**Kick-off: remote-controlled tracked flail mower**

A tool-rental firm wants a mower for banks and rough plots where its customers shouldn't walk behind a machine. Each unit goes to a new user almost daily: it will hit stones and kerbs, be driven until something stalls, and come back to be hosed down. We plan 300 a year.

**What it must do**
- Have a 500 mm flail deck. The heaviest growth takes 13 N m at the rotor, and the machine must keep charging meanwhile.
- Cut at any height from 25 to 80 mm.
- Travel at 4 km/h, and climb 30 degrees.
- Press on soft lawns with no more than 15 kPa on average.
- Stop tracks and rotor when the stop button is pressed or the radio signal is lost. The stop functions will be assessed to ISO 13849-1.

**What it must fit**
- Garden gates and the firm's vans: at most 1,100 mm long, 1,150 mm wide and 850 mm high, at every cutting height.
- The van's ramp and winch: aim for 180 kg.
- The firm's yards, which store diesel only, and its 24 V chargers, which end in a two-pole GX16 plug.

**Conditions**
- Wet grass, dust, vibration and hose washing, from -10 to 40 °C.
- Yard mechanics must be able to change blades, tracks and the drives' wearing parts with hand tools.

**Cost**
Works cost must stay under 4,000 euros. At 300 a year there is little room for dedicated tooling.

**Our shop and suppliers**
We mill, weld, turn, fold and laser-cut in house, and have a powder line and an assembly hall. Outside we can call on foundries, plastics and rubber moulders, forges, gear cutters, heat treaters, platers, tube benders, electronics assemblers and the usual stockists of drives and bearings.

Please come back with a layout, the load cases and an honest check against this list.

# The design

## What the slope and the cut demand

The groups of parts add up to about 207 kg, an estimate until a machine is weighed. That is over the aim, so I size the drives for the higher figure.

- Weight: 207 × 9.81 = 2,031 N.
- Pull up 30 degrees, with 0.1 for the tracks' rolling: 2,031 × (0.5 + 0.1 × 0.87) = 1,192 N.
- Rotor: 13 N m, together with full charging.
- Rental use adds a stalled track, a choked rotor and a 2 g bump.

## Where deck and engine go

| Choice | Taken | Rejected, and why |
|---|---|---|
| Deck | between the tracks | ahead of them: its 473 mm would make the machine about 1,400 long |
| Engine's height | behind the rotor's hood, feet at 318 | on the hood, 95 higher: over 850 once the deck is raised |
| Engine's carrier | the swinging deck | the chassis: the shaft distance would run from 338 to 396 over the cutting range, and a belt can't follow 58 mm |
| Track drive | a battery-backed gearmotor per side | hydrostatic: 1,192 N × 1.1 m/s at 70% takes 5.0 N m from the crankshaft; with the cut's 10.0 that exceeds the engine's 14.5 |
| Battery | lead-acid, 2 × 12 V 20 Ah | lithium: lighter, but the cost ceiling decides |

The deck therefore carries engine, generator and batteries, and is heavy to lift. That is acceptable, because the height is set with a spanner between jobs.

## Tracks that climb, and a sprocket that doesn't bend its shaft

The bought rubber track is 120 wide with a 60 pitch. It lies on the ground over 687 mm: 2,031 / (2 × 0.687 × 0.12) = 12.3 kPa. A 90 track would give 16.4.

Eleven teeth give a pitch radius of 105 mm, so 30 degrees take 1,192 / 2 × 0.105 = 62.6 N m a side. An 800 W motor gives 2.5 N m × 30 × 0.8 = 60 N m continuously, and the driver allows 100 for a short time. The 4 N m brake holds 120 N m through the 30:1 gear, against the slope's 53.

At the peak the track pulls 100 / 0.105 = 952 N. With 1.5 kN of pretension and 62.5 degrees of wrap, the sprocket is loaded with 2.2 kN. It sits 112.5 mm outside the gearbox. Carried by the gearbox alone, the 25 shaft would see 2,200 × 112.5 / 1,534 = 161 MPa of rotating bending; C45 bears about 90 once fretting is allowed for. So a housing reaches through the side plate and puts a 6005 bearing beside the sprocket. The lever falls to 21 mm and the stress to 30 MPa.

Two road wheels a side rock on a bogie, 8 degrees each way, which lets each wheel rise 13.7 mm over a stone. The front idler slides forward 15 mm to tension the track, and back 38 to fit one.

## From crankshaft to flails

A 118 pulley drives a 160 one, so the rotor turns at 3,600 × 118 / 160 = 2,655 rpm. Blade tips at a radius of 162 run at 45 m/s. At the crankshaft:

- rotor: 13 × 118 / 160 / 0.96 = 10.0 N m
- generator: 1,000 W / 0.8 / 377 rad/s = 3.3 N m

The 5.5 kW diesel gives 14.5 N m, so it runs at 92%. Its 16.5 N m peak is covered three times by the 50 N m blade clutch and 2.4 times by the 40 N m rubber coupling. When the rotor chokes, the flywheel can load the coupling up to the clutch's 50 N m; its supplier must confirm that shock, or a larger one goes in. An extension shaft with its own bearings carries the clutch, which keeps the rotor belts' pull off the crankshaft. The clutch's spring brake stops the rotor.

Ten pairs of Y blades hang on a 101.6 tube. A jack screw sets the belt tensioner; its lock nut and the pivot bolt then hold it.

## Setting the height

The deck swings about two pivots behind the rotor, from 7 degrees down to 8.5 up. Two M12 rods carry its front, and two M20 studs clamp it in curved slots in the side plates. The blades' tips then pass 21 to 92 mm above the ground.

## Materials and processes at 300 a year

| Pieces | Material | Process, and what it asks |
|---|---|---|
| Side plates, beams, cheeks, hood, pans, guards | S235, 1.5 to 4 mm | laser and press brake; inside bend radius of one thickness |
| Gussets between side plates and track beams | S355, 4 mm | laser |
| Wheels, hubs, shaft housing | S235 | turned; seats bored after welding |
| Rotor shaft | S235 | turned from bright bar, then welded |
| Bogie and idler axles, output and extension shafts | C45 | turned |
| Sprockets | ductile iron | sand-cast with 2 degrees of draft, bored, broached |
| Output housings | aluminium A356 | sand-cast, then turned |
| Flail blades | 42CrMo4 | laser-cut, bent, hardened, ground |
| Pivot and bogie bushes | phosphor bronze | turned |
| Tensioner roller | aluminium 6061-T6 | turned |
| Rear flap | natural rubber | die-cut |

Bent plate needs no press tools, which serves the cost ceiling. Chassis, deck and rotor are powder coated, with seats and threads masked.

The main bought parts are the engine, gearmotors, tracks, generator, clutch, rubber coupling, belts, pulleys, bearings, batteries, driver, radio and connectors.

## Wires across a moving deck

Controls sit in a sealed housing at the rear of the chassis. Deck cables cross in slack loops to five plugs on its front wall, so the deck comes out without undoing a terminal. Motor cables pass the wall in sealing grommets. The stop button, the key at off or a lost signal opens the main contactor, releases the blade clutch, sets all brakes and cuts the fuel.

## Building it, and mending it in a yard

1. Weld and coat chassis, deck and rotor; bore the seats and press in bearings.
2. Fit bogies, rollers, idlers and track drives, then the tracks with the idlers drawn back.
3. Build the deck complete with rotor and engine, slide it in from the front 33 mm high, lower it, and fit pivots, rods and studs.
4. Fit clutch, belts and guard, then controls and plugs.

Blades are held by M10 bolts, reached from below. Belts come off once the guard is lifted out and the tensioner slackened. A rotor bearing is worse: the deck must be drawn out first. With 53 kg of engine, generator and batteries aboard, it weighs about 100 kg, so it hangs from a hoist by three eyes: one on each cheek, and one on a strap beside the battery box. I estimate its centre of gravity about 75 mm inside the nearest line between two eyes. The right eye bears the most, some 460 N; twice that on 19 × 4 mm makes 12 MPa. The sling's legs must be at least 1.2 m long to clear the air cleaner, and are set until the deck hangs level. The first deck is lifted only a hand's breadth to prove it. For the blades the machine must stand on runways under its tracks, not on a jack.

## Check against the brief

The stronger gearmotors called for here aren't in the model that follows yet, and hold up its release.

| Target | Verdict |
|---|---|
| 500 mm deck | met: 500 between the cheeks; the blades sweep 479 |
| 13 N m cut while charging | not shown, even on the level: 13.3 of 14.5 N m is a thin reserve, on assumed efficiencies and before 40 °C takes some of the engine's power. It must be run at full load in that heat; if it sags, a stronger engine is needed. A steep climb draws on the batteries |
| Cut 25 to 80 mm | met: 21 to 92 |
| 4 km/h | met on the level: 11 × 60 mm × 102 rpm = 4.04 km/h. The motors are wound for 3,060 rpm, because 3,000 would give 3.96 |
| Climb 30 degrees | missed for continuous duty: the rating climbs 28. Short climbs use the peak; on the generator alone I expect about 1.6 km/h. The gearmotors must be rated for 70 N m, 12% above the 62.6 because the weight is an estimate, with a driver to match and the peak still at 100, at some cost and weight. Their supplier must show that the size 50 gearbox bears it; only 7 mm are free behind the brakes, so for longer motors the controls' wall must move back. Grip and tipping are open too: wet grass must give tan 30° = 0.58, and the centre of gravity has to be worked out |
| 15 kPa | met: 12.3 on average |
| 1,100 × 1,150 × 850 mm | met: about 975 with the deck lowest, 1,044 over the axle ends, about 760 with the deck highest |
| 180 kg | missed: about 207. The firm must say whether its ramps and winches bear that; if not, 27 kg have to come out, and whatever the stronger gearmotors add |
| GX16 charging at 24 V | the plug fits; the current is open. The 5 A fuse carries about 4 A for hours, so the firm must name its chargers' current; more takes a larger fuse, within the socket's 7 A |
| Stops to ISO 13849-1 | not shown: a lost signal acts through one receiver and one board. The performance level must be set and calculated before release, with a second channel if it falls short; then to be tested |
| Washing, dust, -10 to 40 °C | to be tested; the charging socket still needs a sealing cap |
| Blades, tracks and the drives' wearing parts with hand tools | missed for the rotor bearings, which also take a hoist: the firm must say whether its yards have one, or the bearings must be made to come out with the deck in place. The rest is to be tested on the first machine |
| 4,000 euros | not costed: parts' prices and shop hours must be added up before release; served by bent plate and lead-acid batteries, while the stronger gearmotors add to it |

Weak spots, which stay open:

- The rearmost right gusset is estimated at 231 MPa with peak torque and a 2 g bump together, against the 235 at which S235 yields. It gets strain gauges first. A track torn loose on a bank lets the machine go, so the gussets are cut from S355: 355 / 231 = 1.5 times. That covers yield in the gusset alone; its welds to the S235 plate and beam, and their fatigue, must be calculated before release.
- The deck's pivot ears pass the gearboxes by 1.5 mm, and the belt pan passes a road wheel's axle by 2.5. Bent or dirty parts may touch, so ears and pan must be cut back as far as the tolerances and play require.
- The engine's lubrication at 30 degrees must be confirmed with its supplier.

design.py (build123d, millimetres) builds the pieces and their assembly, and ends with product, the parts list, where each made piece names the folder of its shop programs. Its other words: bodies: what moves as one, the first standing still; joins: how the copies of a body hold; joints: a tree, each at 0 in the pose drawn; stops: copies that meet at the end of a range; loops: pins that close a linkage; couples: gears, screws, belts and cables; rolls: how it runs on the floor; cables: drawn only; order: each copy with the way it comes from, and how far; show: about six seconds of the product at work; along: threaded on before the wire is fixed; yearly: how many are made in a year; spec: the ratings, loads, sizes and flows of such a product; drives: what moves each axis. Part 1 of 5:

FILE: design.py
"""Remote-controlled tracked flail mower with a 500 mm deck. x runs rearward, y to the machine's right, z up."""
import functools
import math

from build123d import *


# Sheet and plate; but for the blades, a bend's inside radius is one thickness
GUARD_T, THIN, SHEET, PLATE, LUG = 1.5, 2, 3, 4, 6
EDGE_BREAK = 0.3  # the cut edges of plates and covers are brushed to this radius, and are drawn square

# Rubber track 120 x 60 x 32
TRACK_Y, TRACK_W, TRACK_LINKS = 408, 120, 32
TRACK_EDGE, TRACK_CROWN, TRACK_DEEP = 14, 23, 35  # from the inner face to the belt's edge, its middle band and the lugs' tops
TRACK_CORD = 13  # pitch line, from the inner face
HORN_H, LUG_ROOT, LUG_DRAFT = 22, 11, 10
TRACK_SEAM, TREAD_RIB_PITCH, TREAD_RIB_TURN = 1.5, 7, 35
GROOVE_W, GROOVE_FLOOR, BAR_W, BAR_H = 23, 20, 20, 8

# Running gear; a place in side view is (x, z)
WHEEL_D, WHEEL_W, WHEEL_RIM = 104, 18, 6
WHEEL_WEB = 5
WHEEL_Z = TRACK_DEEP + WHEEL_D / 2
IDLER_D, IDLER_T = 132, 15
IDLER = (-5, TRACK_DEEP + IDLER_D / 2)
IDLER_FORWARD, IDLER_BACK = 15, 38  # a new track is taut as drawn; the slot ahead of the axle takes up 29 mm of track more
REAR_ROLLER = (682, WHEEL_Z)
BOGIE, BOGIE_ARM, BOGIE_SWING = (316, 107), 97, 8
ROAD_WHEELS = [(BOGIE[0] - BOGIE_ARM, WHEEL_Z), (BOGIE[0] + BOGIE_ARM, WHEEL_Z)]
BEARING_BORE, BEARING_D, BEARING_W, BEARING_PRESS = 20, 47, 14, 0.015  # 6204, in an N7 seat
HUB_D, HUB_BORE, HUB_PLAY = 56, 40, 0.05  # the wheels are welded on, and the bearing seats are bored to size afterwards
ROLLER_L, ROLLER_COLLAR_D, ROLLER_COLLAR_W, ROLLER_WAIST_D = 96, 60, 3, 44
IDLER_HUB_D, IDLER_HUB_L = 58, 60
AXLE_D, AXLE_PLAY, AXLE_HOLE, AXLE_THREAD_L = 20, 0.04, 20.5, 28
BOGIE_AXLE_L, IDLER_AXLE_L, REAR_AXLE_L = 208, 228, 170
SPACER_D, SPACER_BORE = 28, 21
ROCKER_END_R, ROCKER_MID_R = 19, 22
BUSH_D, BUSH_FLANGE_D, BUSH_FLANGE, BUSH_FLOAT, BUSH_PLAY = 26, 34, 2.5, 0.5, 0.08
EYE_D, EYE_W = 32, 22
EYE_SLEEVE_D, EYE_PLAY, EYE_FLOAT = 25, 0.2, 0.3  # the height rod swings on a sleeve that the stud clamps
ROD_D, ROD_PITCH, TENSION_ROD_L, HEIGHT_ROD_L = 12, 1.75, 130, 160
SLOT_W, SLOT_PLAY = 21, 0.45

# Sprocket and its drive
SPROCKET, SPROCKET_TEETH, SPROCKET_TURN = (496, 222), 11, 3
SPROCKET_ROOT_R, SPROCKET_TIP_R, SPROCKET_W, SPROCKET_WEB = 92, 111, 20, 13
TOOTH_BASE, TOOTH_TIP = 31, 17
SPROCKET_HUB_D, SPROCKET_HUB_L, SPROCKET_RIM_R = 52, 30, 81
SPROCKET_BOSS_D, SPROCKET_BOSS = 31, 2  # on the hub's inner face, for the bearing's inner ring
SPOKE_W, SPOKE_RIB, SPOKE_TURN, WINDOW_R = 28, 11, -8, (39, 73)
CAST_DRAFT, CAST_FILLET = 2, 2.5
SHAFT_D, SHAFT_PLAY = 25, 0.04
KEY_W, KEY_H, KEY_L, OUTPUT_KEY_L, KEY_SUNK, KEYWAY_TO = 8, 7, 25, 40, 4, 15.8  # DIN 6885 on a 25 shaft
OUTPUT_HEAD_D, OUTPUT_HEAD, OUTPUT_THREAD_D, OUTPUT_THREAD_L, OUTPUT_SPACER_D = 36, 6, 16, 31, 32
SPLIT_PIN_D, CASTLE_D, HUB_WASHER_D, HUB_WASHER_T = 4, 22, 40, 6
GEARBOX_W, GEARBOX_R, GEARBOX_FLANGE, WORM_DROP, GEAR_RATIO = 92, 60, 80, 50, 30  # size 50 worm gearbox
GEARBOX_BOLT_R, GEARBOX_BOLT_TURN = 42.5, -12
GEARBOX_SPIGOT_D, GEARBOX_SPIGOT, SPIGOT_PLAY = 70, 2.5, 0.02  # 70 h8 on each mounting face of a size 50 gearbox
GEARBOX_PAD_D = 150
OUTPUT_BEARING_D, OUTPUT_BEARING_W, OUTPUT_JOURNAL_PLAY = 47, 12, 0.01  # 6005 beside the sprocket: clamped on an h6 journal, and free lengthwise in an H7 seat
OUTPUT_HOUSING_D, OUTPUT_HOUSING_CORE, OUTPUT_FLANGE_D, OUTPUT_FLANGE, OUTPUT_RECESS = 56, 43, 110, 10, 3
OUTPUT_WEB, OUTPUT_WEB_FILLET = 14, 4
MOTOR_W, MOTOR_L, BRAKE_D, BRAKE_L = 80, 124, 76, 28

# Chassis
BEAM_W, BEAM_TOP, BEAM_LOW, BEAM_FROM, BEAM_TO = 132, 128, 68, 12, 630
BEAM_NOSE_X, BEAM_TAIL_X, BEAM_NOTCH_R = -40, 708, 22
WHEEL_WINDOWS, WHEEL_WINDOW_Y = [(170, 282), (345, 475)], (25, 50)
TENSION_LUG_X, TENSION_LUG_W, TENSION_LUG_H = 118, 28, 36
SIDE_Y, SIDE_FRONT, SIDE_TOP, SIDE_STEP, SIDE_FLANGE_Y = 311, -79, 351, 339, 276
SIDE_FLANGE_TO = {-1: 515, 1: 40}  # the right flange stops short of the belts
LIFTING_EYE, ACCESS_HOLE_X, ACCESS_HOLE_D = (604, 354), 138, 48  # the hole is in the left plate only
GUSSET_X, GUSSET_TOP, GUSSET_W, GUSSET_ARM, GUSSET_REACH, GUSSET_KNEE_R = (164, 332, 596), 273, 28, 21, 135, 35
NOSE_GUSSET_X, NOSE_GUSSET_TOP, NOSE_GUSSET_REACH = 38, 190, 63  # behind the track; it ends short of the idler's window
NOSE_GUSSET_ARM, NOSE_GUSSET_KNEE_R = 16, 28
CROSS_TUBE_X, CROSS_TUBE, CROSS_TUBE_WALL = (480, 600), 40, 2
PAN_FROM, WALL_X, WALL_SHOULDER, PAN_WINDOW = 585, 738, 285, (625, -115, 715, 115)
PIVOT, PIVOT_BOSS_D, PIVOT_BOLT_D = (412, 158), 36, 16  # the centre of the slot's curve
PIVOT_RING_D, PIVOT_EAR_R, PIVOT_FLOAT, PIVOT_STAY_Y = 38, 22, 0.5, 258

# Deck
CHEEK_Y = 250  # inner face
ROTOR, HOOD_R, CHEEK_R = (146, 216), 197, 200  # from the rotor's axis to the hood's and the cheeks' facets
CHEEK_FRONT = [(-30, 64), (-84, 117), (-130, 292), (-111, 330)]
HOOD_LIP, SKIRT_LOW = [(-108, 328), (-32, 309)], 170
HOOD_TAB, HOOD_SLOT, TAB_PLAY = 40, 3, 0.25  # a tab at each end of the hood finds a slot in the cheek
DECK_EYES, BOX_EYE, DECK_EYE_W, DECK_EYE_D = {-1: (250, 415), 1: (350, 505)}, (565, 518), 32, 13  # the deck hangs by one on each cheek and one beside the battery box
RAIL_X, RAIL_LOW, RAIL_HOLE_Z, RAIL_HOLE_D = -111.5, 298, 309, 8
STRANDS, STRAND_PITCH = 12, 40.5
LINK_WIRE, LINK_W, LINK_L, LINK_TWIST, LINK_REST = 5, 23, 57, 65, 0.15
STUD, DECK_DOWN, DECK_UP = (-42, 253), 7, 8.5
HEIGHT_ROD_Y, ROD_SEAT_D, ROD_SLOT_W, ROD_SLOT_L, ROD_SEAT_X = 288, 18, 13, 5.5, -12
BALL_WASHER_R, BALL_WASHER_FACE, BACK_NUT_AT, THIN_NUT = 13, 4, 19, 6  # from the centre of the washer's ball
ROD_SEAT = (ROD_SEAT_X, SIDE_TOP + math.sqrt(BALL_WASHER_R**2 - (ROD_SEAT_D / 2) ** 2))
ENGINE_PLATE_X, ENGINE_PLATE_Z, RIB_Y = (318, 695), 318, 170
BEARER_X, BEARER_H = (354, 516), 50  # from rib to rib, under the engine's feet
PLATE_WINDOWS = [(366, -120, 504, -20), (550, -120, 670, -10)]  # let grass and dirt fall through
SOLE_WINDOWS = [(392, 14, 478, 118), (562, 50, 662, 86)]  # between the bolts of the engine and of the generator, whose soles bridge them
RIB_HOLES = [((395, 265), 50), ((465, 275), 40)]  # place and diameter, between the bearers
LOOM_Y, LOOM_TIE_X, LOOM_TIE_SPAN = {-1: -136, 1: 238}, {-1: (400, 540), 1: (360, 580)}, 12  # the thin cables are tied to the engine plate
FLAP_T, FLAP_Z, FLAP_BOLT_Z, FLAP_BOLT_Y, FLAP_W, STRIP_H = 5, (75, 198), 185, (-225, -110, 0, 110, 225), 490, 25

# Flail rotor
# The tube stops a flail that folds back at 114 degrees, 4 clear of the bearings' nuts, and ends short of the right bearing's grub screws
ROTOR_TUBE_D, ROTOR_TUBE_WALL, ROTOR_TUBE_L, ROTOR_DISC_Y = 101.6, 2.9, 432, 199
ROTOR_SHAFT_Y, CENTRE_DEEP = (-292, 297), 3.5
FLAILS, FLAIL_SPAN, FLAIL_PIVOT_R, FLAIL_LUG_R = 10, 410, 72, 15
FLAIL_TURNS = [72 * (k // 2) + 180 * (k % 2) for k in range(FLAILS)]  # balanced at rest and running
BLADE_SHANK, BLADE_SHANK_W, BLADE_LEG, BLADE_W, BLADE_BEND, BLADE_BEND_R = 57, 30, 45, 44, 45, 10
BLADE_BEVEL, BLADE_LAND, BLADE_EDGE_FROM, BLADE_PLAY = 30, 0.5, 12, 0.1
FLAIL_BUSH_D, FLAIL_BUSH_L, FLAIL_BOLT_HOLE = 16, 9, 10.5
UNIT_W, UNIT_BOLTS, UNIT_FLANGE, UNIT_HOLE_D = 95, 70, 14, 40  # UCF205

# Engine and belt drives
CRANK, CRANK_END_Y = (435, 448), 176
CRANK_D, CRANK_JOURNAL_D, BARREL_D = SHAFT_D, 35, 98  # the barrel of an 82 mm bore
ENGINE_BOLTS = [(x, y) for x in (-65, 65) for y in (28, 104)]  # from the crankshaft
SMALL_KEY_W, SMALL_KEY_SUNK, SMALL_KEYWAY_TO = 6, 3.5, 12.8  # DIN 6885 on a 20 shaft
BELT_W, BELT_H, BELT_TOP, BELT_FLANK, GROOVE_DEEP = 13, 8, 3.3, 20, 12  # section A
PULLEY_Y, PULLEY_W, PULLEY_GROOVES = 262, 35, (10, 25)
ENGINE_PULLEY_D, ROTOR_PULLEY_D, COUPLING_PITCH_D, GENERATOR_PULLEY_D = 118, 160, 90, 71  # 2655 rpm, 45 m/s at the blades' tips
COUPLING_Y, COUPLING_L, COUPLING_RIM, COUPLING_SCREW, SET_SCREW_L = 142, 34, 20, 26, 10
SCREW_WELL_D, SCREW_WELL_R = 9, 24  # the way down to the coupling's set screw
RING_D, RING_W, RING_BOLT_R, RING_BOLT_TURN, RING_GRIP, RING_THREAD_L, RING_HOLE_L = 96, 24, 38, 90, 15, 12, 15  # rubber ring coupling
RING_HUB_D, RING_HUB_L, RING_HUB_SCREW = 45, 28, 12
EXTENSION_D, EXTENSION_Y, EXTENSION_COLLAR_D, EXTENSION_COLLAR_W, END_THREAD_L, END_HOLE_L = 20, 178, 26, 4, 18, 22
JOURNAL_PRESS, HOUSING_PRESS = 0.01, 0.005  # the extension shaft's bearings turn with their inner rings: k5 on the shaft, K7 in the housing
HOUSING_FLANGE_W, HOUSING_TONGUE_W, HOUSING_BOLTS = 92, 40, 70  # the flange's tongue closes the cheek's slot
CLUTCH_HUB_D, CLUTCH_HUB_L, CLUTCH_FIELD_D, CLUTCH_DISC_D, CLUTCH_DISC, CLUTCH_ARM, CLUTCH_ARM_W = 28, 38, 80, 92, (26, 31), 72, 24
END_WASHER = (9, 28, 3)  # DIN 440
CLUTCH_GROMMET = (500, 345)
GENERATOR, GENERATOR_D, GENERATOR_Y = (612, 385), 120, (2, 136)
GENERATOR_BOLTS, GENERATOR_SLOT = [(x, y) for x in (-45, 45) for y in (30, 106)], (-9, 12)
EAR_GUSSET_X, EAR_GUSSET_Y, SHIELD_TO, LOOM_HOLE = 378, 134, 485, (20, 12)
GENERATOR_GUARD = [(EAR_GUSSET_X + SHEET + 1, 506), (470, 506), (690, 452), (690, ENGINE_PLATE_Z + 3 * GUARD_T)]
GENERATOR_GUARD_Y, GENERATOR_GUARD_FOOT, GENERATOR_GUARD_BOLTS = (140, 211), (492, 680, 230), [(520, 222), (655, 222)]
GUARD_BACK_FROM, GUARD_BACK_LOW, GUARD_LIFT = 500, 326, 69
# The tensioner runs inside the slack side. Its arm swings from 216 to 243 degrees, for belts of 1179 to 1208 on the pitch line
TENSIONER_D, TENSIONER_PIVOT, TENSIONER_ARM, TENSIONER_ARM_W, TENSIONER_SET = 90, (398, 372), 158, 34, 232
TENSIONER_SPACER_L, TENSIONER_BORE, TENSIONER_COLLAR_D, TENSIONER_THREAD_L = 5.5, 26, 18, 8
JACK_ARM, JACK_TAB, JACK_TAB_W, JACK_TAB_H = 60, 30, 38, 30  # the jack screw bears on a tab of the arm
JACK_LUG, JACK_LUG_W, JACK_Y, JACK_L = 58, 26, 272, 55
SMALL_BEARING_BORE, SMALL_BEARING_D, SMALL_BEARING_W, SMALL_BEARING_PRESS = 12, 32, 10, 0.025  # 6201, in a P7 seat that stays tight in the warm aluminium roller
EAR = [(200, 416), (425, 520), (516, 520), (516, ENGINE_PLATE_Z - PLATE - 8)]  # the right cheek rises to carry the extension shaft
# Cheek, pan, band and guard close the rotor's belts in on every side
BELT_BAND, BELT_PAN_FROM, BELT_PAN_TOP, BELT_PAN_Y = [(215, 122), (356, 160), (432, 308), (EAR[-1][0], 308)], 52, 168, 305
BELT_PAN_BOLTS, GUARD_TAB_X, GUARD_TAB_W = [(72, 140), (204, 140)], (90, 165), 30
BELT_PAN_RELIEF = 188  # behind this the pan ends flush with the guard, and passes the road wheel's axle
GUARD_Y, GUARD_NOSE, GUARD_BOLTS, GUARD_POST_D = 300, [(BELT_PAN_FROM, 290), (95, 367)], [(175, 384), (270, 425), (498, 390), (497, 501)], 16
POST_SPIGOT_D, POST_SPIGOT_L, POST_THREAD_L, POST_HOLE_L = 8, 3, 14, 19
LINK_SHOULDER, LINK_Y = 3, 48  # the linkage stands clear of the oil cap
THROTTLE, THROTTLE_Y, THROTTLE_ARM, THROTTLE_RISE, THROTTLE_SWING = (315, 490), 22, 24, 12, 25
SERVO, SERVO_Y = (THROTTLE[0], 420), 65
SERVO_SCREWS = [(x, z) for x in (-5, 5) for z in (-34.85, 14.65)]
SERVO_BOLTS, CRANKCASE_FRONT = [(104, 392), (104, 420)], -100
KEY_BRACKET, KEY_BRACKET_Y, KEY_BRACKET_TURN, KEY_BRACKET_BOLT, KEY_SWITCH_AT = (200, 535), -53, -25, (98, 30), (29, 26)
KEY_PANEL_W, KEY_PANEL_H, KEY_PANEL_LIP = 49, 56, 15

# Battery box
BOX_X, BOX_Y, BOX_RIM, BOX_TOP, BOX_LIP, BOX_TAIL, LID_GAP = (316, 692), (-245, -153), 462, 496, 12, 16, 3
GASKET_T = 4.5  # squeezed by a third
HINGE_Y, HINGE_L, HINGE_W, HINGE_T, HINGE_KNUCKLE, HINGE_BOLT = -198, 60, 46, 1.5, 7, (21, 13.5)
HINGE = (BOX_X[0] - HINGE_KNUCKLE / 2, BOX_RIM + LID_GAP / 2)
LID_SWING = 158
LID_SCREW, LID_TAB_W, LID_STOP_D, LID_SCREW_TURNS = (717, -169), 20, 14, 5
LID_RIB_Y, LID_RIB_L, LID_RIB_H, LID_RIB_LEG = (-211, -189), 220, 6, 8
BATTERY, BATTERY_X, BATTERY_NOTCH, BATTERY_POLE = (181, 77, 167), 328, (32, 26, 20), (15, 13, 3)  # 12 V 20 Ah, with M5 poles in its corner notches
PAD_W, PAD_H, PAD_T, PAD_LEAD, PAD_Z, PAD_SPAN = 15, 60, 12, (4, 16), 370, 70  # squeezed to 10 at the front and 11 at the wall
CLAMP_X, CLAMP_BOLT_X, CLAMP_BOLT_Z, CLAMP_SLOT = (326, 620), (336, 605), 435, 6
CLAMP_TAB_X, CLAMP_TAB_W, CLAMP_REACH = (385, 560), 60, 30
BOX_GROMMETS, GROMMET_D = [(640, 471.5), (675, 471.5)], 20
MAIN_FUSE, MAIN_FUSE_SIZE, MAIN_FUSE_SCREWS = (645, 400), (56, 46, 24), 72  # on the outside of the box's wall

# Control housing
HOUSING_Y, HOUSING_LOW, HOUSING_TOP, HOUSING_KNEE, HOUSING_EAVES, HOUSING_REAR = 248, 185, 343, 771, 308, 820
TRAY_T, COVER_T = THIN, GUARD_T
COVER_SCREWS, COVER_EARS = [(802, 215), (802, 280)], (790, 300)
SEAL_T, SEAL_W, SEAL_GAP = 6, 10, 4
PANEL_SEAL_T, PANEL_SEAL_GAP = 1.5, 1.2
DRIVER, DRIVER_SIZE, DRIVER_SCREWS = (0, 250), (170, 96, 45), (150, 106)
CONTACTOR, CONTACTOR_SCREWS = (-202, 215), 56
FUSE, FUSE_SCREWS = (-145, 270), 76
BOARD, BOARD_SIZE, BOARD_T, BOARD_SCREWS, STANDOFF_L = (180, 262), (110, 76), 1.6, (100, 66), 8
BOARD_PLUGS = {"supply": (-36, -28), "contactor": (-13, -28), "left brake": (10, -28), "right brake": (33, -28),
               "driver": (-36, 30), "servo": (-21, 30), "fuel": (-5, 29), "clutch": (10, 29), "receiver": (25, 30), "generator": (39, 30)}
RECEIVER = (160, 322)
WALL_GROMMETS, WALL_GROMMET_D, MOTOR_CABLE_D = [(-130, 210), (130, 205)], 25, 11
GROMMET_WAYS = [(MOTOR_CABLE_D, 0, -4), (4, -3, 6), (4, 3, 6)]  # each cable's diameter and place
WALL_SOCKETS = {"plus": ("Power", (-105, 322)), "minus": ("Power", (-65, 322)), "starter": ("Power", (25, 322)), "key": ("Signal", (-20, 321)), "deck": ("Signal", (228, 321))}
SOCKET_D, SOCKET_TAIL, SOCKET_NOSE, PLUG_AXIS, PLUG_REACH = {"Power": 16, "Signal": 20}, 23, 12, 14, 30
STOP_Y, AERIAL_Y, ISOLATOR, SOCKET = 105, 215, (768, 300), (778, 262)  # isolator and charging socket are in the housing's fixed left end
TRANSMITTER = (40, 11)  # its front edge and middle; it lies on the hood

# Standard fasteners: across flats, bolt head, nut, lock nut overall, pitch
HEXAGON = {3: (5.5, 2, 2.4, 4, 0.5), 4: (7, 2.8, 3.2, 5, 0.7), 5: (8, 3.5, 4.7, 5, 0.8), 6: (10, 4, 5.2, 7, 1), 8: (13, 5.3, 6.8, 9.2, 1.25), 10: (16, 6.4, 8.4, 11.4, 1.5), 12: (18, 7.5, 10.8, 14.4, 1.75), 16: (24, 10, 14.8, 19.6, 2), 20: (30, 12.5, 18, 24, 2.5)}
WASHERS = {8: (8.4, 16, 1.6), 10: (10.5, 20, 2), 12: (13, 24, 2.5), 20: (21, 37, 3)}
WASHER_T = WASHERS[AXLE_D][2]

# Sizes that follow
BEAM_IN, BEAM_OUT = BEAM_W / 2 - PLATE, BEAM_W / 2
ROCKER_IN = BEAM_OUT + BUSH_FLANGE + BUSH_FLOAT
ROCKER_BUSH_L = LUG + 2 * BUSH_FLOAT
TENSION_Y = BEAM_OUT + WASHER_T + EYE_W / 2
SIDE_IN, CHEEK_OUT = SIDE_Y - PLATE, CHEEK_Y + PLATE
GEARBOX_FACE, GEARBOX_HALF = SIDE_IN - PLATE - OUTPUT_FLANGE, GEARBOX_W / 2 - GEARBOX_SPIGOT
GEARBOX_Y = GEARBOX_FACE - GEARBOX_HALF
OUTPUT_FROM = GEARBOX_Y - GEARBOX_W / 2
OUTPUT_L = TRACK_Y + SPROCKET_HUB_L / 2 - 1 - OUTPUT_FROM
OUTPUT_BEARING_Y = TRACK_Y - SPROCKET_HUB_L / 2 - OUTPUT_BEARING_W
OUTPUT_HOUSING_L, OUTPUT_HOUSING_HOLE, OUTPUT_WEB_BORE = OUTPUT_BEARING_Y + OUTPUT_BEARING_W - GEARBOX_FACE, OUTPUT_HOUSING_D + 1, OUTPUT_SPACER_D + 1
OUTPUT_KEYWAYS = [(GEARBOX_W / 2, OUTPUT_KEY_L), (OUTPUT_L - KEY_L / 2, KEY_L + KEY_W)]  # middle and length; the sprocket's is open toward the thread
SPLIT_PIN_AT = OUTPUT_L + 1 + HUB_WASHER_T + 15.5
PIVOT_BOSS_L = SIDE_IN - CHEEK_OUT - PIVOT_FLOAT
PIVOT_BUSH_L = PLATE + LUG + 2 * PIVOT_FLOAT
BELT_Y = COUPLING_Y + COUPLING_RIM / 2
RING_Y = COUPLING_Y + COUPLING_L
BEARING_HOUSING_Y = EXTENSION_Y + RING_HUB_L + EXTENSION_COLLAR_W
BEARING_HOUSING_L = CHEEK_Y - BEARING_HOUSING_Y
HOUSING_NOTCH_D = IDLER_HUB_D + 3
SKIRT_X = ROTOR[0] + HOOD_R
GUARD_POST_L = GUARD_Y - CHEEK_OUT
LID_LOW = BOX_RIM + LID_GAP
BATTERY_TOP = ENGINE_PLATE_Z + BATTERY[2]
POLE_H = BATTERY[2] - BATTERY_NOTCH[2] + BATTERY_POLE[2]
SPACERS = {  # outside, bore, length
    "Roller sleeve": (SPACER_D, SPACER_BORE, ROLLER_L - 2 * BEARING_W),
    "Road wheel spacer": (SPACER_D, SPACER_BORE, ROCKER_IN - ROLLER_L / 2),
    "Rear roller spacer": (SPACER_D, SPACER_BORE, BEAM_IN - ROLLER_L / 2),
    "Idler sleeve": (SPACER_D, SPACER_BORE, IDLER_HUB_L - 2 * BEARING_W),
    "Idler spacer": (SPACER_D, SPACER_BORE, BEAM_IN - WASHER_T - IDLER_HUB_L / 2),
    "Bogie sleeve": (SPACER_D, SPACER_BORE, 2 * BEAM_IN),
    "Output spacer": (OUTPUT_SPACER_D, 25.2, OUTPUT_BEARING_Y - OUTPUT_FROM - GEARBOX_W),
    "Stud spacer": (SPACER_D, SPACER_BORE, HEIGHT_ROD_Y - EYE_W / 2 - CHEEK_OUT),
    "Stud collar": (WASHERS[AXLE_D][1], SPACER_BORE, SIDE_IN - HEIGHT_ROD_Y - EYE_W / 2),  # as wide as the washer, to bridge the slot
    "Rod eye": (EYE_D, AXLE_HOLE, EYE_W),
    "Height eye": (EYE_D, EYE_SLEEVE_D + EYE_PLAY, EYE_W - 2 * EYE_FLOAT),
    "Eye sleeve": (EYE_SLEEVE_D, AXLE_HOLE, EYE_W),
    "Flail bush": (FLAIL_BUSH_D, FLAIL_BOLT_HOLE, FLAIL_BUSH_L),
    "Tensioner spacer": (TENSIONER_COLLAR_D, 12.5, TENSIONER_SPACER_L),
    "Housing sleeve": (SPACER_D, SPACER_BORE, BEARING_HOUSING_L - 2 * BEARING_W),
}
CHAMFER = 0.5
UP = (Align.CENTER, Align.CENTER, Align.MIN)
DOWN = (Align.CENTER, Align.CENTER, Align.MAX)


def polar(centre, r, degrees):
    return (centre[0] + r * math.cos(math.radians(degrees)), centre[1] + r * math.sin(math.radians(degrees)))


def bearing_of(a, b):
    """The direction from a to b in side view, in degrees."""
    return math.degrees(math.atan2(b[1] - a[1], b[0] - a[0]))


def swung(point, centre, degrees):
    return polar(centre, math.dist(point, centre), bearing_of(centre, point) + degrees)


def side_view(y):
    """A plane with the machine's x and z; what is extruded from it grows toward -y."""
    return Plane.XZ.offset(-y)


def front_view(x):
    """A plane with the machine's y and z; what is extruded from it grows toward +x."""
    return Plane.YZ.offset(x)


def outline(points, plane=Plane.XY):
    """A polygon; a third number rounds that corner."""
    with BuildSketch(plane) as sketch:
        Polygon(*[p[:2] for p in points], align=None)
        for p in points:
            if len(p) > 2:
                fillet(sketch.vertices().sort_by_distance((p[0], p[1], 0))[0], p[2])
    return sketch.sketch


def oblong(u0, v0, u1, v1, r=0):
    """The corners of a rectangle, with their radius."""
    return [(u, v, r) if r else (u, v) for u, v in ((u0, v0), (u1, v0), (u1, v1), (u0, v1))]


def panel(u0, v0, u1, v1, r=0, plane=Plane.XY):
    return outline(oblong(u0, v0, u1, v1, r), plane)


def folded(points, t, plane, r=None):
    """The section of a bent sheet: the points are one face's sharp corners, and the metal lies to their left."""
    r, near, far = r or t, [], []
    ways = [bearing_of(a, b) for a, b in zip(points, points[1:])]
    for k, p in enumerate(points):
        before, after = ways[max(k - 1, 0)], ways[min(k, len(ways) - 1)]
        turn = (after - before + 180) % 360 - 180
        q = polar(p, t / math.cos(math.radians(turn / 2)), before + turn / 2 + 90)
        near.append((*p, r + t * (turn > 0)) if turn else p)
        far.append((*q, r + t * (turn < 0)) if turn else q)
    return outline(near + far[::-1], plane)


def inset(corners, by):
    """An open line of corners, moved to its right."""
    ways = [bearing_of(a, b) for a, b in zip(corners, corners[1:])]
    return [polar(p, by / math.cos(math.radians(a - b) / 2), (a + b) / 2 - 90) for p, a, b in zip(corners, ways[:1] + ways, ways + ways[-1:])]


def rounds(points, d, plane=Plane.XY):
    with BuildSketch(plane) as sketch:
        with Locations(*points):
            Circle(d / 2)
    return sketch.sketch


def slot(a, b, w, plane=Plane.XY):
    with BuildSketch(plane) as sketch:
        with Locations(((a[0] + b[0]) / 2, (a[1] + b[1]) / 2)):
            SlotCenterToCenter(math.dist(a, b), w, rotation=bearing_of(a, b))
    return sketch.sketch


def pattern(centre, du, dv):
    return [(centre[0] + i * du / 2, centre[1] + j * dv / 2) for i in (-1, 1) for j in (-1, 1)]


def half_section(points):
    """(diameter, z) corners of a round piece, ready to revolve about z."""
    return outline([(p[0] / 2, *p[1:]) for p in points], Plane.XZ)


def runs(wheels):
    """The straight runs of a belt round wheels (centre, radius), anticlockwise in side view; a negative radius presses on its back. Each is (start, end, direction)."""
    out = []
    for (a, ra), (b, rb) in zip(wheels, wheels[1:] + wheels[:1]):
        way = bearing_of(a, b) + math.degrees(math.asin((ra - rb) / math.dist(a, b)))
        out.append((polar(a, ra, way - 90), polar(b, rb, way - 90), way))
    return out


def wraps(wheels):
    """The angle by which the belt turns on the wheel that follows each run."""
    ways = [run[2] for run in runs(wheels)]
    return [(b - a) % 360 if r > 0 else -((a - b) % 360) for a, b, (_, r) in zip(ways, ways[1:] + ways[:1], wheels[1:] + wheels[:1])]


def belt_path(wheels):
    with BuildLine(Plane.XZ) as path:
        for (start, end, way), turn, (centre, r) in zip(runs(wheels), wraps(wheels), wheels[1:] + wheels[:1]):
            Line(start, end)
            ThreePointArc(end, polar(centre, r, way - 90 + turn / 2), polar(centre, r, way - 90 + turn))
    return path.wire()


def belt_section(wheels, points):
    """A belt's section at the start of its first run: (outward, across)."""
    start, _, way = runs(wheels)[0]
    out, ahead = polar((0, 0), 1, way - 90), polar((0, 0), 1, way)
    return outline(points, Plane((start[0], 0, start[1]), (out[0], 0, out[1]), (ahead[0], 0, ahead[1])))


def on_jack(out):
    """A place on the jack screw's axis, from the middle of the tensioner's arm."""
    return polar(polar(TENSIONER_PIVOT, JACK_ARM, TENSIONER_SET), out, TENSIONER_SET - 90)


TENSIONER = polar(TENSIONER_PIVOT, TENSIONER_ARM, TENSIONER_SET)
CLUTCH_BOLT = (CRANK[0], CRANK[1] - CLUTCH_ARM)
TRACK_WHEELS = [(IDLER, IDLER_D / 2), (REAR_ROLLER, WHEEL_D / 2), (SPROCKET, SPROCKET_ROOT_R)]
ROTOR_BELT_WHEELS = [(ROTOR, ROTOR_PULLEY_D / 2), (TENSIONER, TENSIONER_D / 2), (CRANK, ENGINE_PULLEY_D / 2)]
GENERATOR_BELT_WHEELS = [(CRANK, COUPLING_PITCH_D / 2), (GENERATOR, GENERATOR_PULLEY_D / 2)]
ROD_LEAN = bearing_of(STUD, ROD_SEAT)
BACK_NUT_RUN = math.floor((math.dist(STUD, ROD_SEAT) - EYE_D / 2 - BACK_NUT_AT - THIN_NUT) / ROD_PITCH * 360)  # degrees, down to the eye
COVER_LINE = [(WALL_X - SHEET - 6, HOUSING_TOP), (HOUSING_KNEE, HOUSING_TOP), (HOUSING_REAR, HOUSING_EAVES), (HOUSING_REAR, HOUSING_LOW)]
ROOF_SLOPE = bearing_of((HOUSING_KNEE, HOUSING_TOP), (HOUSING_REAR, HOUSING_EAVES))
ROOF_MID = ((HOUSING_KNEE + HOUSING_REAR) / 2, (HOUSING_TOP + HOUSING_EAVES) / 2)


def facet_corner(r, degrees):
    return polar(ROTOR, r / math.cos(math.radians(15)), degrees)


# ---------------------------------------------------------------- chassis
def side_plate(side, seat_d):
    face, flange_to = side_view(side * SIDE_IN), SIDE_FLANGE_TO[side]
    bend, eye_x = SIDE_TOP - 2 * PLATE, LIFTING_EYE[0]
    short = math.degrees(SLOT_PLAY / math.dist(STUD, PIVOT))
    with BuildPart() as plate:
        extrude(outline([(SIDE_FRONT, BEAM_TOP + 11, 10), (100, BEAM_TOP), (WALL_X, BEAM_TOP), (WALL_X, WALL_SHOULDER, 6), (668, SIDE_STEP, 10),
                         (eye_x + 20, SIDE_STEP, 5), (eye_x, LIFTING_EYE[1] + 19, 11), (eye_x - 24, SIDE_STEP, 5), (flange_to, SIDE_STEP), (flange_to, bend), (SIDE_FRONT, bend)], face), PLATE, (0, side, 0))
        corner = [(side * SIDE_Y, bend - 2), (side * SIDE_Y, SIDE_TOP), (side * SIDE_FLANGE_Y, SIDE_TOP)]
        extrude(folded(corner[::side], PLATE, front_view(SIDE_FRONT)), flange_to - SIDE_FRONT)
        with BuildSketch(face) as cuts:
            with BuildLine(mode=Mode.PRIVATE) as curve:
                ThreePointArc(swung(STUD, PIVOT, DECK_DOWN - short), STUD, swung(STUD, PIVOT, short - DECK_UP))
            SlotArc(curve.edge(), SLOT_W)
            if side < 0:
                with Locations((ACCESS_HOLE_X, ROTOR[1])):
                    Circle(ACCESS_HOLE_D / 2)
            with Locations(LIFTING_EYE):
                Circle(4.5)
            with Locations(SPROCKET):
                Circle(OUTPUT_HOUSING_HOLE / 2)
                with PolarLocations(GEARBOX_BOLT_R, 4, GEARBOX_BOLT_TURN):
                    Circle(4.5)
        extrude(cuts.sketch, PLATE, both=True, mode=Mode.SUBTRACT)
        with BuildSketch(Plane.XY.offset(SIDE_TOP)):  # seat of the spherical washer, with room for the leaning rod
            add(rounds([(ROD_SEAT_X, side * HEIGHT_ROD_Y)], seat_d))
            add(slot((ROD_SEAT_X - ROD_SLOT_L, side * HEIGHT_ROD_Y), (ROD_SEAT_X, side * HEIGHT_ROD_Y), ROD_SLOT_W))
        extrude(amount=-PLATE, mode=Mode.SUBTRACT)
    return plate.part


def make_left_side_plate(seat_d=ROD_SEAT_D):
    return side_plate(-1, seat_d)


def make_right_side_plate(seat_d=ROD_SEAT_D):
    return side_plate(1, seat_d)


def notch_centre(axle):
    """The beam's notch ends where the axle's spacer meets it at full swing."""
    raised = swung(axle, BOGIE, BOGIE_SWING * (1 if axle[0] > BOGIE[0] else -1))
    return (raised[0], raised[1] + SPACER_D / 2 + 0.05 - BEAM_NOTCH_R)


def make_track_beam():
    bend, top = BEAM_TOP - 2 * PLATE, Plane.XY.offset(BEAM_TOP)
    with BuildPart() as beam:
        extrude(folded([(BEAM_OUT, bend - 2), (BEAM_OUT, BEAM_TOP), (-BEAM_OUT, BEAM_TOP), (-BEAM_OUT, bend - 2)], PLATE, front_view(BEAM_FROM)), BEAM_TO - BEAM_FROM)
        with BuildSketch(Plane.XZ) as flank:
            add(outline([(BEAM_NOSE_X, BEAM_LOW + 7, 22), (90, BEAM_LOW), (BEAM_TO, BEAM_LOW, 30), (REAR_ROLLER[0] - 10, BEAM_LOW - 5, 30), (BEAM_TAIL_X, BEAM_LOW - 5, 22), (BEAM_TAIL_X, bend - 1, 22),
                         (BEAM_TO, bend - 1), (BEAM_TO, bend), (BEAM_FROM, bend), (BEAM_FROM, bend - 1), (BEAM_NOSE_X, bend - 1, 20)]))
            add(slot((IDLER[0] - IDLER_FORWARD + SLOT_PLAY, IDLER[1]), (IDLER[0] + IDLER_BACK - SLOT_PLAY, IDLER[1]), SLOT_W), mode=Mode.SUBTRACT)
            for axle in ROAD_WHEELS:
                x, z = notch_centre(axle)
                add(slot((x, z), (x, BEAM_LOW - 10), 2 * BEAM_NOTCH_R), mode=Mode.SUBTRACT)
            with Locations(BOGIE, REAR_ROLLER):
                Circle(AXLE_HOLE / 2, mode=Mode.SUBTRACT)
        for y in (BEAM_OUT, -BEAM_IN):
            extrude(flank.sketch.moved(Location((0, y, 0))), PLATE)
        for x0, x1 in WHEEL_WINDOWS:
            for side in (-1, 1):
                extrude(panel(x0, side * WHEEL_WINDOW_Y[0], x1, side * WHEEL_WINDOW_Y[1], 2, top), -PLATE, mode=Mode.SUBTRACT)
        extrude(panel(SPROCKET[0] - 70, -14, SPROCKET[0] + 70, 14, 2, top), -PLATE, mode=Mode.SUBTRACT)
        extrude(panel(0, -IDLER_HUB_L / 2 - 3, 58, IDLER_HUB_L / 2 + 3, 4, top), -PLATE, mode=Mode.SUBTRACT)
        extrude(slot((40, 0), (90, 0), 36, top), -PLATE, mode=Mode.SUBTRACT)
    return beam.part


def gusset(top, reach, arm, knee_r, toe_r):
    high = top - BEAM_TOP
    with BuildPart() as plate:
        extrude(outline([(0, 0), (reach, 0), (reach, arm, toe_r), (GUSSET_W, arm, knee_r), (GUSSET_W, high, 12), (0, high)]), PLATE)
    return plate.part


def make_gusset():
    return gusset(GUSSET_TOP, GUSSET_REACH, GUSSET_ARM, GUSSET_KNEE_R, 12)


def make_nose_gusset():  # takes the idler's load into the side plate, ahead of the beam's front notch
    return gusset(NOSE_GUSSET_TOP, NOSE_GUSSET_REACH, NOSE_GUSSET_ARM, NOSE_GUSSET_KNEE_R, 6)


def make_tension_lug():
    with BuildPart() as lug:
        extrude(outline([(0, -TENSION_LUG_H / 2), (TENSION_LUG_W, -TENSION_LUG_H / 2, 8), (TENSION_LUG_W, TENSION_LUG_H / 2, 8), (0, TENSION_LUG_H / 2)]), LUG)
        extrude(rounds([(TENSION_Y - BEAM_OUT, 0)], ROD_D + 1), LUG, mode=Mode.SUBTRACT)
    return lug.part


def make_cross_tube():
    with BuildPart() as tube:
        with BuildSketch(Plane.XZ):
            RectangleRounded(CROSS_TUBE, CROSS_TUBE, 2 * CROSS_TUBE_WALL)
            RectangleRounded(CROSS_TUBE - 2 * CROSS_TUBE_WALL, CROSS_TUBE - 2 * CROSS_TUBE_WALL, CROSS_TUBE_WALL, mode=Mode.SUBTRACT)
        extrude(amount=TRACK_Y - BEAM_OUT, both=True)
    return tube.part


WALL_SCREWS = [pattern(DRIVER, *DRIVER_SCREWS), *[[(y + s * span / 2, z) for s in (-1, 1)] for (y, z), span in ((CONTACTOR, CONTACTOR_SCREWS), (FUSE, FUSE_SCREWS))]]


def make_pan():  # floor under the motors, and the wall that carries the controls and takes the driver's heat
    wall, top = front_view(WALL_X), HOUSING_TOP - COVER_T - SEAL_GAP
    with BuildPart() as pan:
        extrude(folded([(PAN_FROM, BEAM_TOP), (WALL_X, BEAM_TOP), (WALL_X, top)], SHEET, side_view(SIDE_IN)), 2 * SIDE_IN)
        for side in (-1, 1):
            extrude(outline([(side * SIDE_IN, WALL_SHOULDER), (side * SIDE_IN, top), (side * HOUSING_Y, top), (side * HOUSING_Y, WALL_SHOULDER + 15)], wall), -SHEET, mode=Mode.SUBTRACT)
        for d, points in ((WALL_GROMMET_D, WALL_GROMMETS), (5.5, sum(WALL_SCREWS, [])), (3, pattern(BOARD, *BOARD_SCREWS))):
            extrude(rounds(points, d, wall), -SHEET, mode=Mode.SUBTRACT)
        for kind, point in WALL_SOCKETS.values():
            extrude(rounds([point], SOCKET_D[kind] + 0.3, wall), -SHEET, mode=Mode.SUBTRACT)
        extrude(panel(*PAN_WINDOW, 15, Plane.XY.offset(BEAM_TOP)), SHEET, mode=Mode.SUBTRACT)  # between the motors, grass falls through
        extrude(rounds([(WALL_X - 30, y) for y in (-150, 150)], 12, Plane.XY.offset(BEAM_TOP)), SHEET, mode=Mode.SUBTRACT)  # drains
    return pan.part


def make_control_tray():  # floor and ends of the control housing, welded to the wall all round
    front, knee, eaves, foot = inset(COVER_LINE, COVER_T + SEAL_GAP)
    with BuildPart() as tray:
        extrude(folded([(-HOUSING_Y, HOUSING_TOP), (-HOUSING_Y, HOUSING_LOW), (HOUSING_Y, HOUSING_LOW), (HOUSING_Y, HOUSING_TOP)], TRAY_T, front_view(WALL_X)), HOUSING_REAR - WALL_X)
        extrude(outline([(WALL_X, HOUSING_LOW), foot, eaves, knee, (WALL_X, front[1])], Plane.XZ), HOUSING_Y, both=True, mode=Mode.INTERSECT)
        extrude(rounds(COVER_SCREWS, 5.5, Plane.XZ), HOUSING_Y, both=True, mode=Mode.SUBTRACT)
        extrude(rounds([ISOLATOR], 22.3, Plane.XZ), HOUSING_Y, mode=Mode.SUBTRACT)  # 22 mm panel hole
        extrude(rounds([SOCKET], 16.2, Plane.XZ), HOUSING_Y, mode=Mode.SUBTRACT)  # GX16
    return tray.part


def roof_plane(y):
    down, out = polar((0, 0), 1, ROOF_SLOPE), polar((0, 0), 1, ROOF_SLOPE + 90)
    return Plane((ROOF_MID[0], y, ROOF_MID[1]), (down[0], 0, down[1]), (out[0], 0, out[1]))


def make_control_cover():
    edge, (ear_x, ear_top) = HOUSING_Y - COVER_T, COVER_EARS
    with BuildPart() as cover:
        extrude(folded([(HOUSING_REAR, ear_top + COVER_T), *COVER_LINE[2::-1]], COVER_T, side_view(HOUSING_Y + 1)), 2 * HOUSING_Y + 2)
        extrude(panel(-edge, HOUSING_LOW, edge, ear_top + 2 * COVER_T, 0, front_view(HOUSING_REAR)), -COVER_T)
        ears = [(ear_x, -HOUSING_Y - COVER_T), (HOUSING_REAR, -HOUSING_Y - COVER_T), (HOUSING_REAR, HOUSING_Y + COVER_T), (ear_x, HOUSING_Y + COVER_T)]
        extrude(folded(ears, COVER_T, Plane.XY.offset(HOUSING_LOW)), ear_top - HOUSING_LOW)
        extrude(rounds(COVER_SCREWS, 6, Plane.XZ), HOUSING_Y + COVER_T, both=True, mode=Mode.SUBTRACT)
        extrude(rounds([(0, 0)], 22.3, roof_plane(STOP_Y)), -COVER_T, mode=Mode.SUBTRACT)  # 22 mm panel hole
        extrude(rounds([(0, 0)], 6.5, roof_plane(AERIAL_Y)), -COVER_T, mode=Mode.SUBTRACT)  # SMA bulkhead
    return cover.part


def make_pivot_boss():
    with BuildPart() as boss:
        Cylinder(PIVOT_BOSS_D / 2, PIVOT_BOSS_L, align=UP)
        chamfer(boss.edges().filter_by(GeomType.CIRCLE), CHAMFER)
        Cylinder(PIVOT_BOLT_D / 2, PIVOT_BOSS_L, align=UP, mode=Mode.SUBTRACT)
    return boss.part


def make_pivot_stay():  # props the boss's free end on the cross tube
    (x, z), tube = PIVOT, CROSS_TUBE_X[0] - CROSS_TUBE / 2
    with BuildPart() as stay:
        extrude(outline([(x - 16, z - 9), (x + 16, z - 9), (x + 24, BEAM_TOP + 4, 8), (tube, BEAM_TOP - 4), (tube, BEAM_TOP - CROSS_TUBE + 4), (x - 16, BEAM_TOP - 12, 20)]), LUG)
        extrude(rounds([PIVOT], PIVOT_BOSS_D), LUG, mode=Mode.SUBTRACT)
    return stay.part


def make_gearbox_pad():  # doubles the side plate against the track's pull on the output housing
    with BuildPart() as pad:
        with BuildSketch():
            Circle(GEARBOX_PAD_D / 2)
            Circle(OUTPUT_HOUSING_HOLE / 2, mode=Mode.SUBTRACT)
            with PolarLocations(GEARBOX_BOLT_R, 4):
                Circle(4.5, mode=Mode.SUBTRACT)
        extrude(amount=PLATE)
    return pad.part


# ---------------------------------------------------------------- running gear
def spacer(name):
    d, bore, length = SPACERS[name]
    with BuildPart() as tube:
        Cylinder(d / 2, length, align=UP)
        chamfer(tube.edges().filter_by(GeomType.CIRCLE), CHAMFER)
        Cylinder(bore / 2, length, align=UP, mode=Mode.SUBTRACT)
    return tube.part


def make_roller_sleeve():
    return spacer("Roller sleeve")


def make_road_wheel_spacer():
    return spacer("Road wheel spacer")


def make_rear_roller_spacer():
    return spacer("Rear roller spacer")


def make_idler_sleeve():
    return spacer("Idler sleeve")


def make_idler_spacer():
    return spacer("Idler spacer")


def make_bogie_sleeve():
    return spacer("Bogie sleeve")


def make_rod_eye():
    return spacer("Rod eye")


def bearing_seat(end, way, d, deep, press=BEARING_PRESS):
    """The cut for a ball bearing at an end face, with its lead-in."""
    bore = d - press
    return half_section([(0, end), (bore + 2 * CHAMFER, end), (bore, end - way * CHAMFER), (bore, end - way * deep), (0, end - way * deep)])

def make_roller_hub():
    end, shoulder, seat = ROLLER_L / 2, ROLLER_L / 2 - WHEEL_W, HUB_D - HUB_PLAY
    waist = shoulder - ROLLER_COLLAR_W
    with BuildPart() as hub:
        revolve(half_section([(HUB_BORE, 0), (ROLLER_WAIST_D, 0), (ROLLER_WAIST_D, waist), (ROLLER_COLLAR_D, waist), (ROLLER_COLLAR_D, shoulder), (seat, shoulder), (seat, end - 1), (seat - 2, end), (HUB_BORE, end)]))
        revolve(bearing_seat(end, 1, BEARING_D, BEARING_W), mode=Mode.SUBTRACT)
        mirror(about=Plane.XY)
    return hub.part


def make_roller_wheel():
    rim = WHEEL_D - 2 * WHEEL_RIM
    with BuildPart() as wheel:
        revolve(half_section([(HUB_D + 2, 0), (WHEEL_D - 3, 0), (WHEEL_D, 1.5), (WHEEL_D, WHEEL_W - 1.5), (WHEEL_D - 3, WHEEL_W), (rim, WHEEL_W), (rim - 6, WHEEL_WEB), (HUB_D, WHEEL_WEB), (HUB_D, 1)]))
    return wheel.part


def plain_hub(length, press=BEARING_PRESS):
    """A tube with a 6204 at each end."""
    with BuildPart() as hub:
        Cylinder(IDLER_HUB_D / 2, length)
        chamfer(hub.edges().filter_by(GeomType.CIRCLE), 1)
        Cylinder(HUB_BORE / 2, length, mode=Mode.SUBTRACT)
        for way in (-1, 1):
            revolve(bearing_seat(way * length / 2, way, BEARING_D, BEARING_W, press), mode=Mode.SUBTRACT)
    return hub.part


def make_idler_hub():
    return plain_hub(IDLER_HUB_L)


def make_idler_disc():
    with BuildPart() as disc:
        with BuildSketch():
            Circle(IDLER_D / 2)
            Circle(IDLER_HUB_D / 2 + 0.2, mode=Mode.SUBTRACT)
        extrude(amount=IDLER_T)
    return disc.part


def axle_corners(length):
    """From end to end: lead-in, M20 thread, the land for the bearings, and the same again."""
    end = length / 2
    half = [(AXLE_D - 3, end), (AXLE_D, end - 1.5), (AXLE_D, end - AXLE_THREAD_L), (AXLE_D - AXLE_PLAY, end - AXLE_THREAD_L - CHAMFER)]
    return half + [(d, -z) for d, z in half[::-1]]


def axle(length):
    with BuildPart() as shaft:
        revolve(half_section([(0, length / 2), *axle_corners(length), (0, -length / 2)]))
    return shaft.part


def make_bogie_axle():
    return axle(BOGIE_AXLE_L)


def make_idler_axle():
    return axle(IDLER_AXLE_L)


def make_rocker_link():
    ends = [(x - BOGIE[0], z - BOGIE[1]) for x, z in ROAD_WHEELS]
    with BuildPart() as link:
        with BuildSketch():
            Circle(ROCKER_MID_R)
            for end in ends:
                add(outline([p for run in runs([((0, 0), ROCKER_MID_R), (end, ROCKER_END_R)]) for p in run[:2]]))
            with Locations(*ends):
                Circle(ROCKER_END_R)
                Circle(AXLE_D / 2, mode=Mode.SUBTRACT)
            Circle(BUSH_D / 2, mode=Mode.SUBTRACT)
        extrude(amount=LUG)
    return link.part


def top_hat(bore, flange_d, length):
    d, top = BUSH_D - BUSH_PLAY, BUSH_FLANGE + length
    with BuildPart() as bush:
        revolve(half_section([(bore, 0), (flange_d, 0), (flange_d, BUSH_FLANGE), (d, BUSH_FLANGE), (d, top - CHAMFER), (d - 2 * CHAMFER, top), (bore, top)]))
    return bush.part


def make_rocker_bush():
    return top_hat(AXLE_HOLE, BUSH_FLANGE_D, ROCKER_BUSH_L)


def tooth_corners():
    root = math.sqrt(SPROCKET_ROOT_R**2 - (TOOTH_BASE / 2) ** 2)
    tip = math.sqrt(SPROCKET_TIP_R**2 - (TOOTH_TIP / 2) ** 2)
    return [(root, -TOOTH_BASE / 2), (tip, -TOOTH_TIP / 2), (tip, TOOTH_TIP / 2), (root, TOOTH_BASE / 2)]


def spoke_windows(inner, outer, spoke, r):
    with BuildSketch() as windows:
        Circle(outer)
        Circle(inner, mode=Mode.SUBTRACT)
        for turn in (SPOKE_TURN, SPOKE_TURN + 90):
            Rectangle(3 * outer, spoke, rotation=turn, mode=Mode.SUBTRACT)
        fillet(windows.vertices(), r)
    return windows.sketch


@functools.cache
def sprocket_casting():
    lean, rim = math.tan(math.radians(CAST_DRAFT)), SPROCKET_W / 2
    with BuildPart() as half:
        with BuildSketch() as disc:
            Circle(SPROCKET_ROOT_R)
            with PolarLocations(0, SPROCKET_TEETH):
                add(outline(tooth_corners()))
            fillet([v for v in disc.vertices() if abs(math.hypot(v.X, v.Y) - SPROCKET_ROOT_R) < 0.01], CAST_FILLET)
        extrude(disc.sketch, rim, taper=CAST_DRAFT)
        recess = spoke_windows(SPROCKET_HUB_D / 2 + 5, SPROCKET_RIM_R, SPOKE_RIB, 6).moved(Location((0, 0, SPROCKET_WEB / 2)))
        for face in recess.faces():
            extrude(face, rim - SPROCKET_WEB / 2, taper=-20, mode=Mode.SUBTRACT)
        fillet(half.edges().filter_by_position(Axis.Z, SPROCKET_WEB / 2 - 0.1, SPROCKET_WEB / 2 + 0.1), CAST_FILLET)
        for face in spoke_windows(*WINDOW_R, SPOKE_W, 7).faces():
            extrude(face, rim, taper=-CAST_DRAFT, mode=Mode.SUBTRACT)
        revolve(half_section([(0, 0), (SPROCKET_HUB_D + 6, 0), (SPROCKET_HUB_D + 6, rim), (SPROCKET_HUB_D - 2 * lean * rim, rim, CAST_FILLET), (SPROCKET_HUB_D - lean * SPROCKET_HUB_L, SPROCKET_HUB_L / 2), (0, SPROCKET_HUB_L / 2)]))
        mirror(about=Plane.XY)
    return half.part


def make_sprocket():
    with BuildPart() as sprocket:
        add(sprocket_casting())
        with BuildSketch(Plane.XY.offset(-SPROCKET_HUB_L / 2)):
            Circle(SPROCKET_HUB_D / 2)
            Circle(SPROCKET_BOSS_D / 2, mode=Mode.SUBTRACT)
        extrude(amount=SPROCKET_BOSS, mode=Mode.SUBTRACT)
        Cylinder(SHAFT_D / 2, SPROCKET_HUB_L, mode=Mode.SUBTRACT)
        extrude(panel(0, -KEY_W / 2, KEYWAY_TO, KEY_W / 2), SPROCKET_HUB_L, both=True, mode=Mode.SUBTRACT)
    return sprocket.part


def key_seat(at, w, floor, length=KEY_L):
    """A closed keyway along z, open toward +x."""
    return slot((0, at - (length - w) / 2), (0, at + (length - w) / 2), w, Plane.YZ.offset(floor))


def output_shaft_corners():
    """From the nut's end: lead-in, M16 thread, the sprocket's seat, the bearing's journal, and the shank up to the head."""
    d, journal, end, bearing = SHAFT_D - SHAFT_PLAY, SHAFT_D - OUTPUT_JOURNAL_PLAY, OUTPUT_L + OUTPUT_THREAD_L, OUTPUT_BEARING_Y - OUTPUT_FROM
    return [(OUTPUT_THREAD_D - 3, end), (OUTPUT_THREAD_D, end - 1.5), (OUTPUT_THREAD_D, OUTPUT_L), (d - 2, OUTPUT_L), (d, OUTPUT_L - 1),
            (d, bearing + OUTPUT_BEARING_W), (journal, bearing + OUTPUT_BEARING_W - 1), (journal, bearing), (d, bearing - 1), (d, 0), (OUTPUT_HEAD_D, 0)]


def make_output_shaft():  # its nut draws worm wheel, spacer, bearing and sprocket up against the head
    corners = output_shaft_corners()
    with BuildPart() as shaft:
        revolve(half_section([(0, corners[0][1]), *corners, (OUTPUT_HEAD_D, 1 - OUTPUT_HEAD), (OUTPUT_HEAD_D - 2, -OUTPUT_HEAD), (0, -OUTPUT_HEAD)]))
        for at, length in OUTPUT_KEYWAYS:
            extrude(key_seat(at, KEY_W, SHAFT_D / 2 - KEY_SUNK, length), KEY_H, mode=Mode.SUBTRACT)
        extrude(rounds([(0, SPLIT_PIN_AT)], SPLIT_PIN_D, Plane.YZ), OUTPUT_THREAD_D, both=True, mode=Mode.SUBTRACT)
    return shaft.part


def make_output_spacer():
    return spacer("Output spacer")


def output_housing_corners():
    """The turned profiles, each from its mouth: the outside, the bearing's seat, and the recess for the gearbox's spigot."""
    end, seat, c = OUTPUT_HOUSING_L, OUTPUT_HOUSING_L - OUTPUT_BEARING_W - 1, CHAMFER
    return ([(OUTPUT_HOUSING_D - 2, end), (OUTPUT_HOUSING_D, end - 1), (OUTPUT_HOUSING_D, OUTPUT_FLANGE), (OUTPUT_FLANGE_D - 2 * c, OUTPUT_FLANGE), (OUTPUT_FLANGE_D, OUTPUT_FLANGE - c),
             (OUTPUT_FLANGE_D, c), (OUTPUT_FLANGE_D - 2 * c, 0)],
            [(OUTPUT_BEARING_D + 2 * c, end), (OUTPUT_BEARING_D, end - c), (OUTPUT_BEARING_D, seat), (OUTPUT_HOUSING_CORE, seat)],
            [(GEARBOX_SPIGOT_D + 2 * c, 0), (GEARBOX_SPIGOT_D, c), (GEARBOX_SPIGOT_D, OUTPUT_RECESS), (OUTPUT_WEB_BORE, OUTPUT_RECESS), (OUTPUT_WEB_BORE, OUTPUT_WEB)])


def make_output_housing():  # sits on the gearbox's spigot, and reaches through the side plate to carry the sprocket's bearing; its web holds the spacer in line until the shaft is in
    outside, seat, recess = output_housing_corners()
    with BuildPart() as housing:
        revolve(half_section([*outside, *recess, (OUTPUT_HOUSING_CORE, OUTPUT_WEB, OUTPUT_WEB_FILLET), *seat[::-1]]))
        with PolarLocations(GEARBOX_BOLT_R, 4):
            Hole(4.5)
    return housing.part


# ---------------------------------------------------------------- deck
def cheek(side):
    face, hood_top = side_view(side * CHEEK_Y), ROTOR[1] + HOOD_R
    front = [(*p, 3) for p in CHEEK_FRONT] + [(HOOD_LIP[1][0] - 2, HOOD_LIP[1][1] + 3.5)] + [(*facet_corner(CHEEK_R, a), 4) for a in (135, 105)]
    if side < 0:
        top = [(*facet_corner(CHEEK_R, a), 4) for a in (75, 45)] + [(BOX_X[0] + 4, ENGINE_PLATE_Z), (EAR[-1][0], ENGINE_PLATE_Z), EAR[-1], (PIVOT[0] - 4, EAR[-1][1], 12), (PIVOT[0] + 4, PIVOT[1] + 45, 20)]
    else:
        top = [EAR[0]] + [(*p, 4) for p in EAR[1:-1]] + [EAR[-1], (BELT_BAND[2][0], EAR[-1][1], 4), (PIVOT[0] - 4, PIVOT[1] + 102, 20), (PIVOT[0] + 4, PIVOT[1] + 45, 20)]
    rear = [(PIVOT[0] + PIVOT_EAR_R, PIVOT[1] + 7, 20), (PIVOT[0] + PIVOT_EAR_R, PIVOT[1] - 16, 20), (300, CHEEK_FRONT[0][1], 10)]
    with BuildPart() as plate:
        with BuildSketch(face) as flat:
            add(outline(front + top + rear))
            eye = DECK_EYES[side]
            add(slot((eye[0], eye[1] - 40), eye, DECK_EYE_W))
            add(slot(ROTOR, (ROTOR[0], 0), SHAFT_D + 2), mode=Mode.SUBTRACT)  # the rotor goes in from below
            add(slot((-74, 190), (-72, 175), 13), mode=Mode.SUBTRACT)
            with Locations((ROTOR[0], hood_top + TAB_PLAY - HOOD_SLOT / 2)):
                Rectangle(HOOD_TAB + 2 * TAB_PLAY, HOOD_SLOT, mode=Mode.SUBTRACT)
            holes = [(UNIT_HOLE_D, [ROTOR]), (11, pattern(ROTOR, UNIT_BOLTS, UNIT_BOLTS)), (AXLE_HOLE, [STUD]), (BUSH_D + 0.3, [PIVOT]), (12, [(-91, 250)]), (DECK_EYE_D, [eye])]
            if side < 0:
                holes.append((8, [(288, 349)]))
            else:
                holes += [(UNIT_HOLE_D, [CRANK]), (10, pattern(CRANK, HOUSING_BOLTS, HOUSING_BOLTS)), (9, [CLUTCH_BOLT]), (GROMMET_D, [CLUTCH_GROMMET]),
                          (13, [TENSIONER_PIVOT]), (POST_SPIGOT_D + 0.3, GUARD_BOLTS), (6, BELT_PAN_BOLTS)]
                add(slot(CRANK, (CRANK[0], 2 * CRANK[1]), EXTENSION_D + 2), mode=Mode.SUBTRACT)  # the extension shaft goes in from above
            for d, points in holes:
                with Locations(*points):
                    Circle(d / 2, mode=Mode.SUBTRACT)
        extrude(flat.sketch, PLATE, (0, side, 0))
    return plate.part


def make_left_cheek():
    return cheek(-1)


def make_right_cheek():
    return cheek(1)
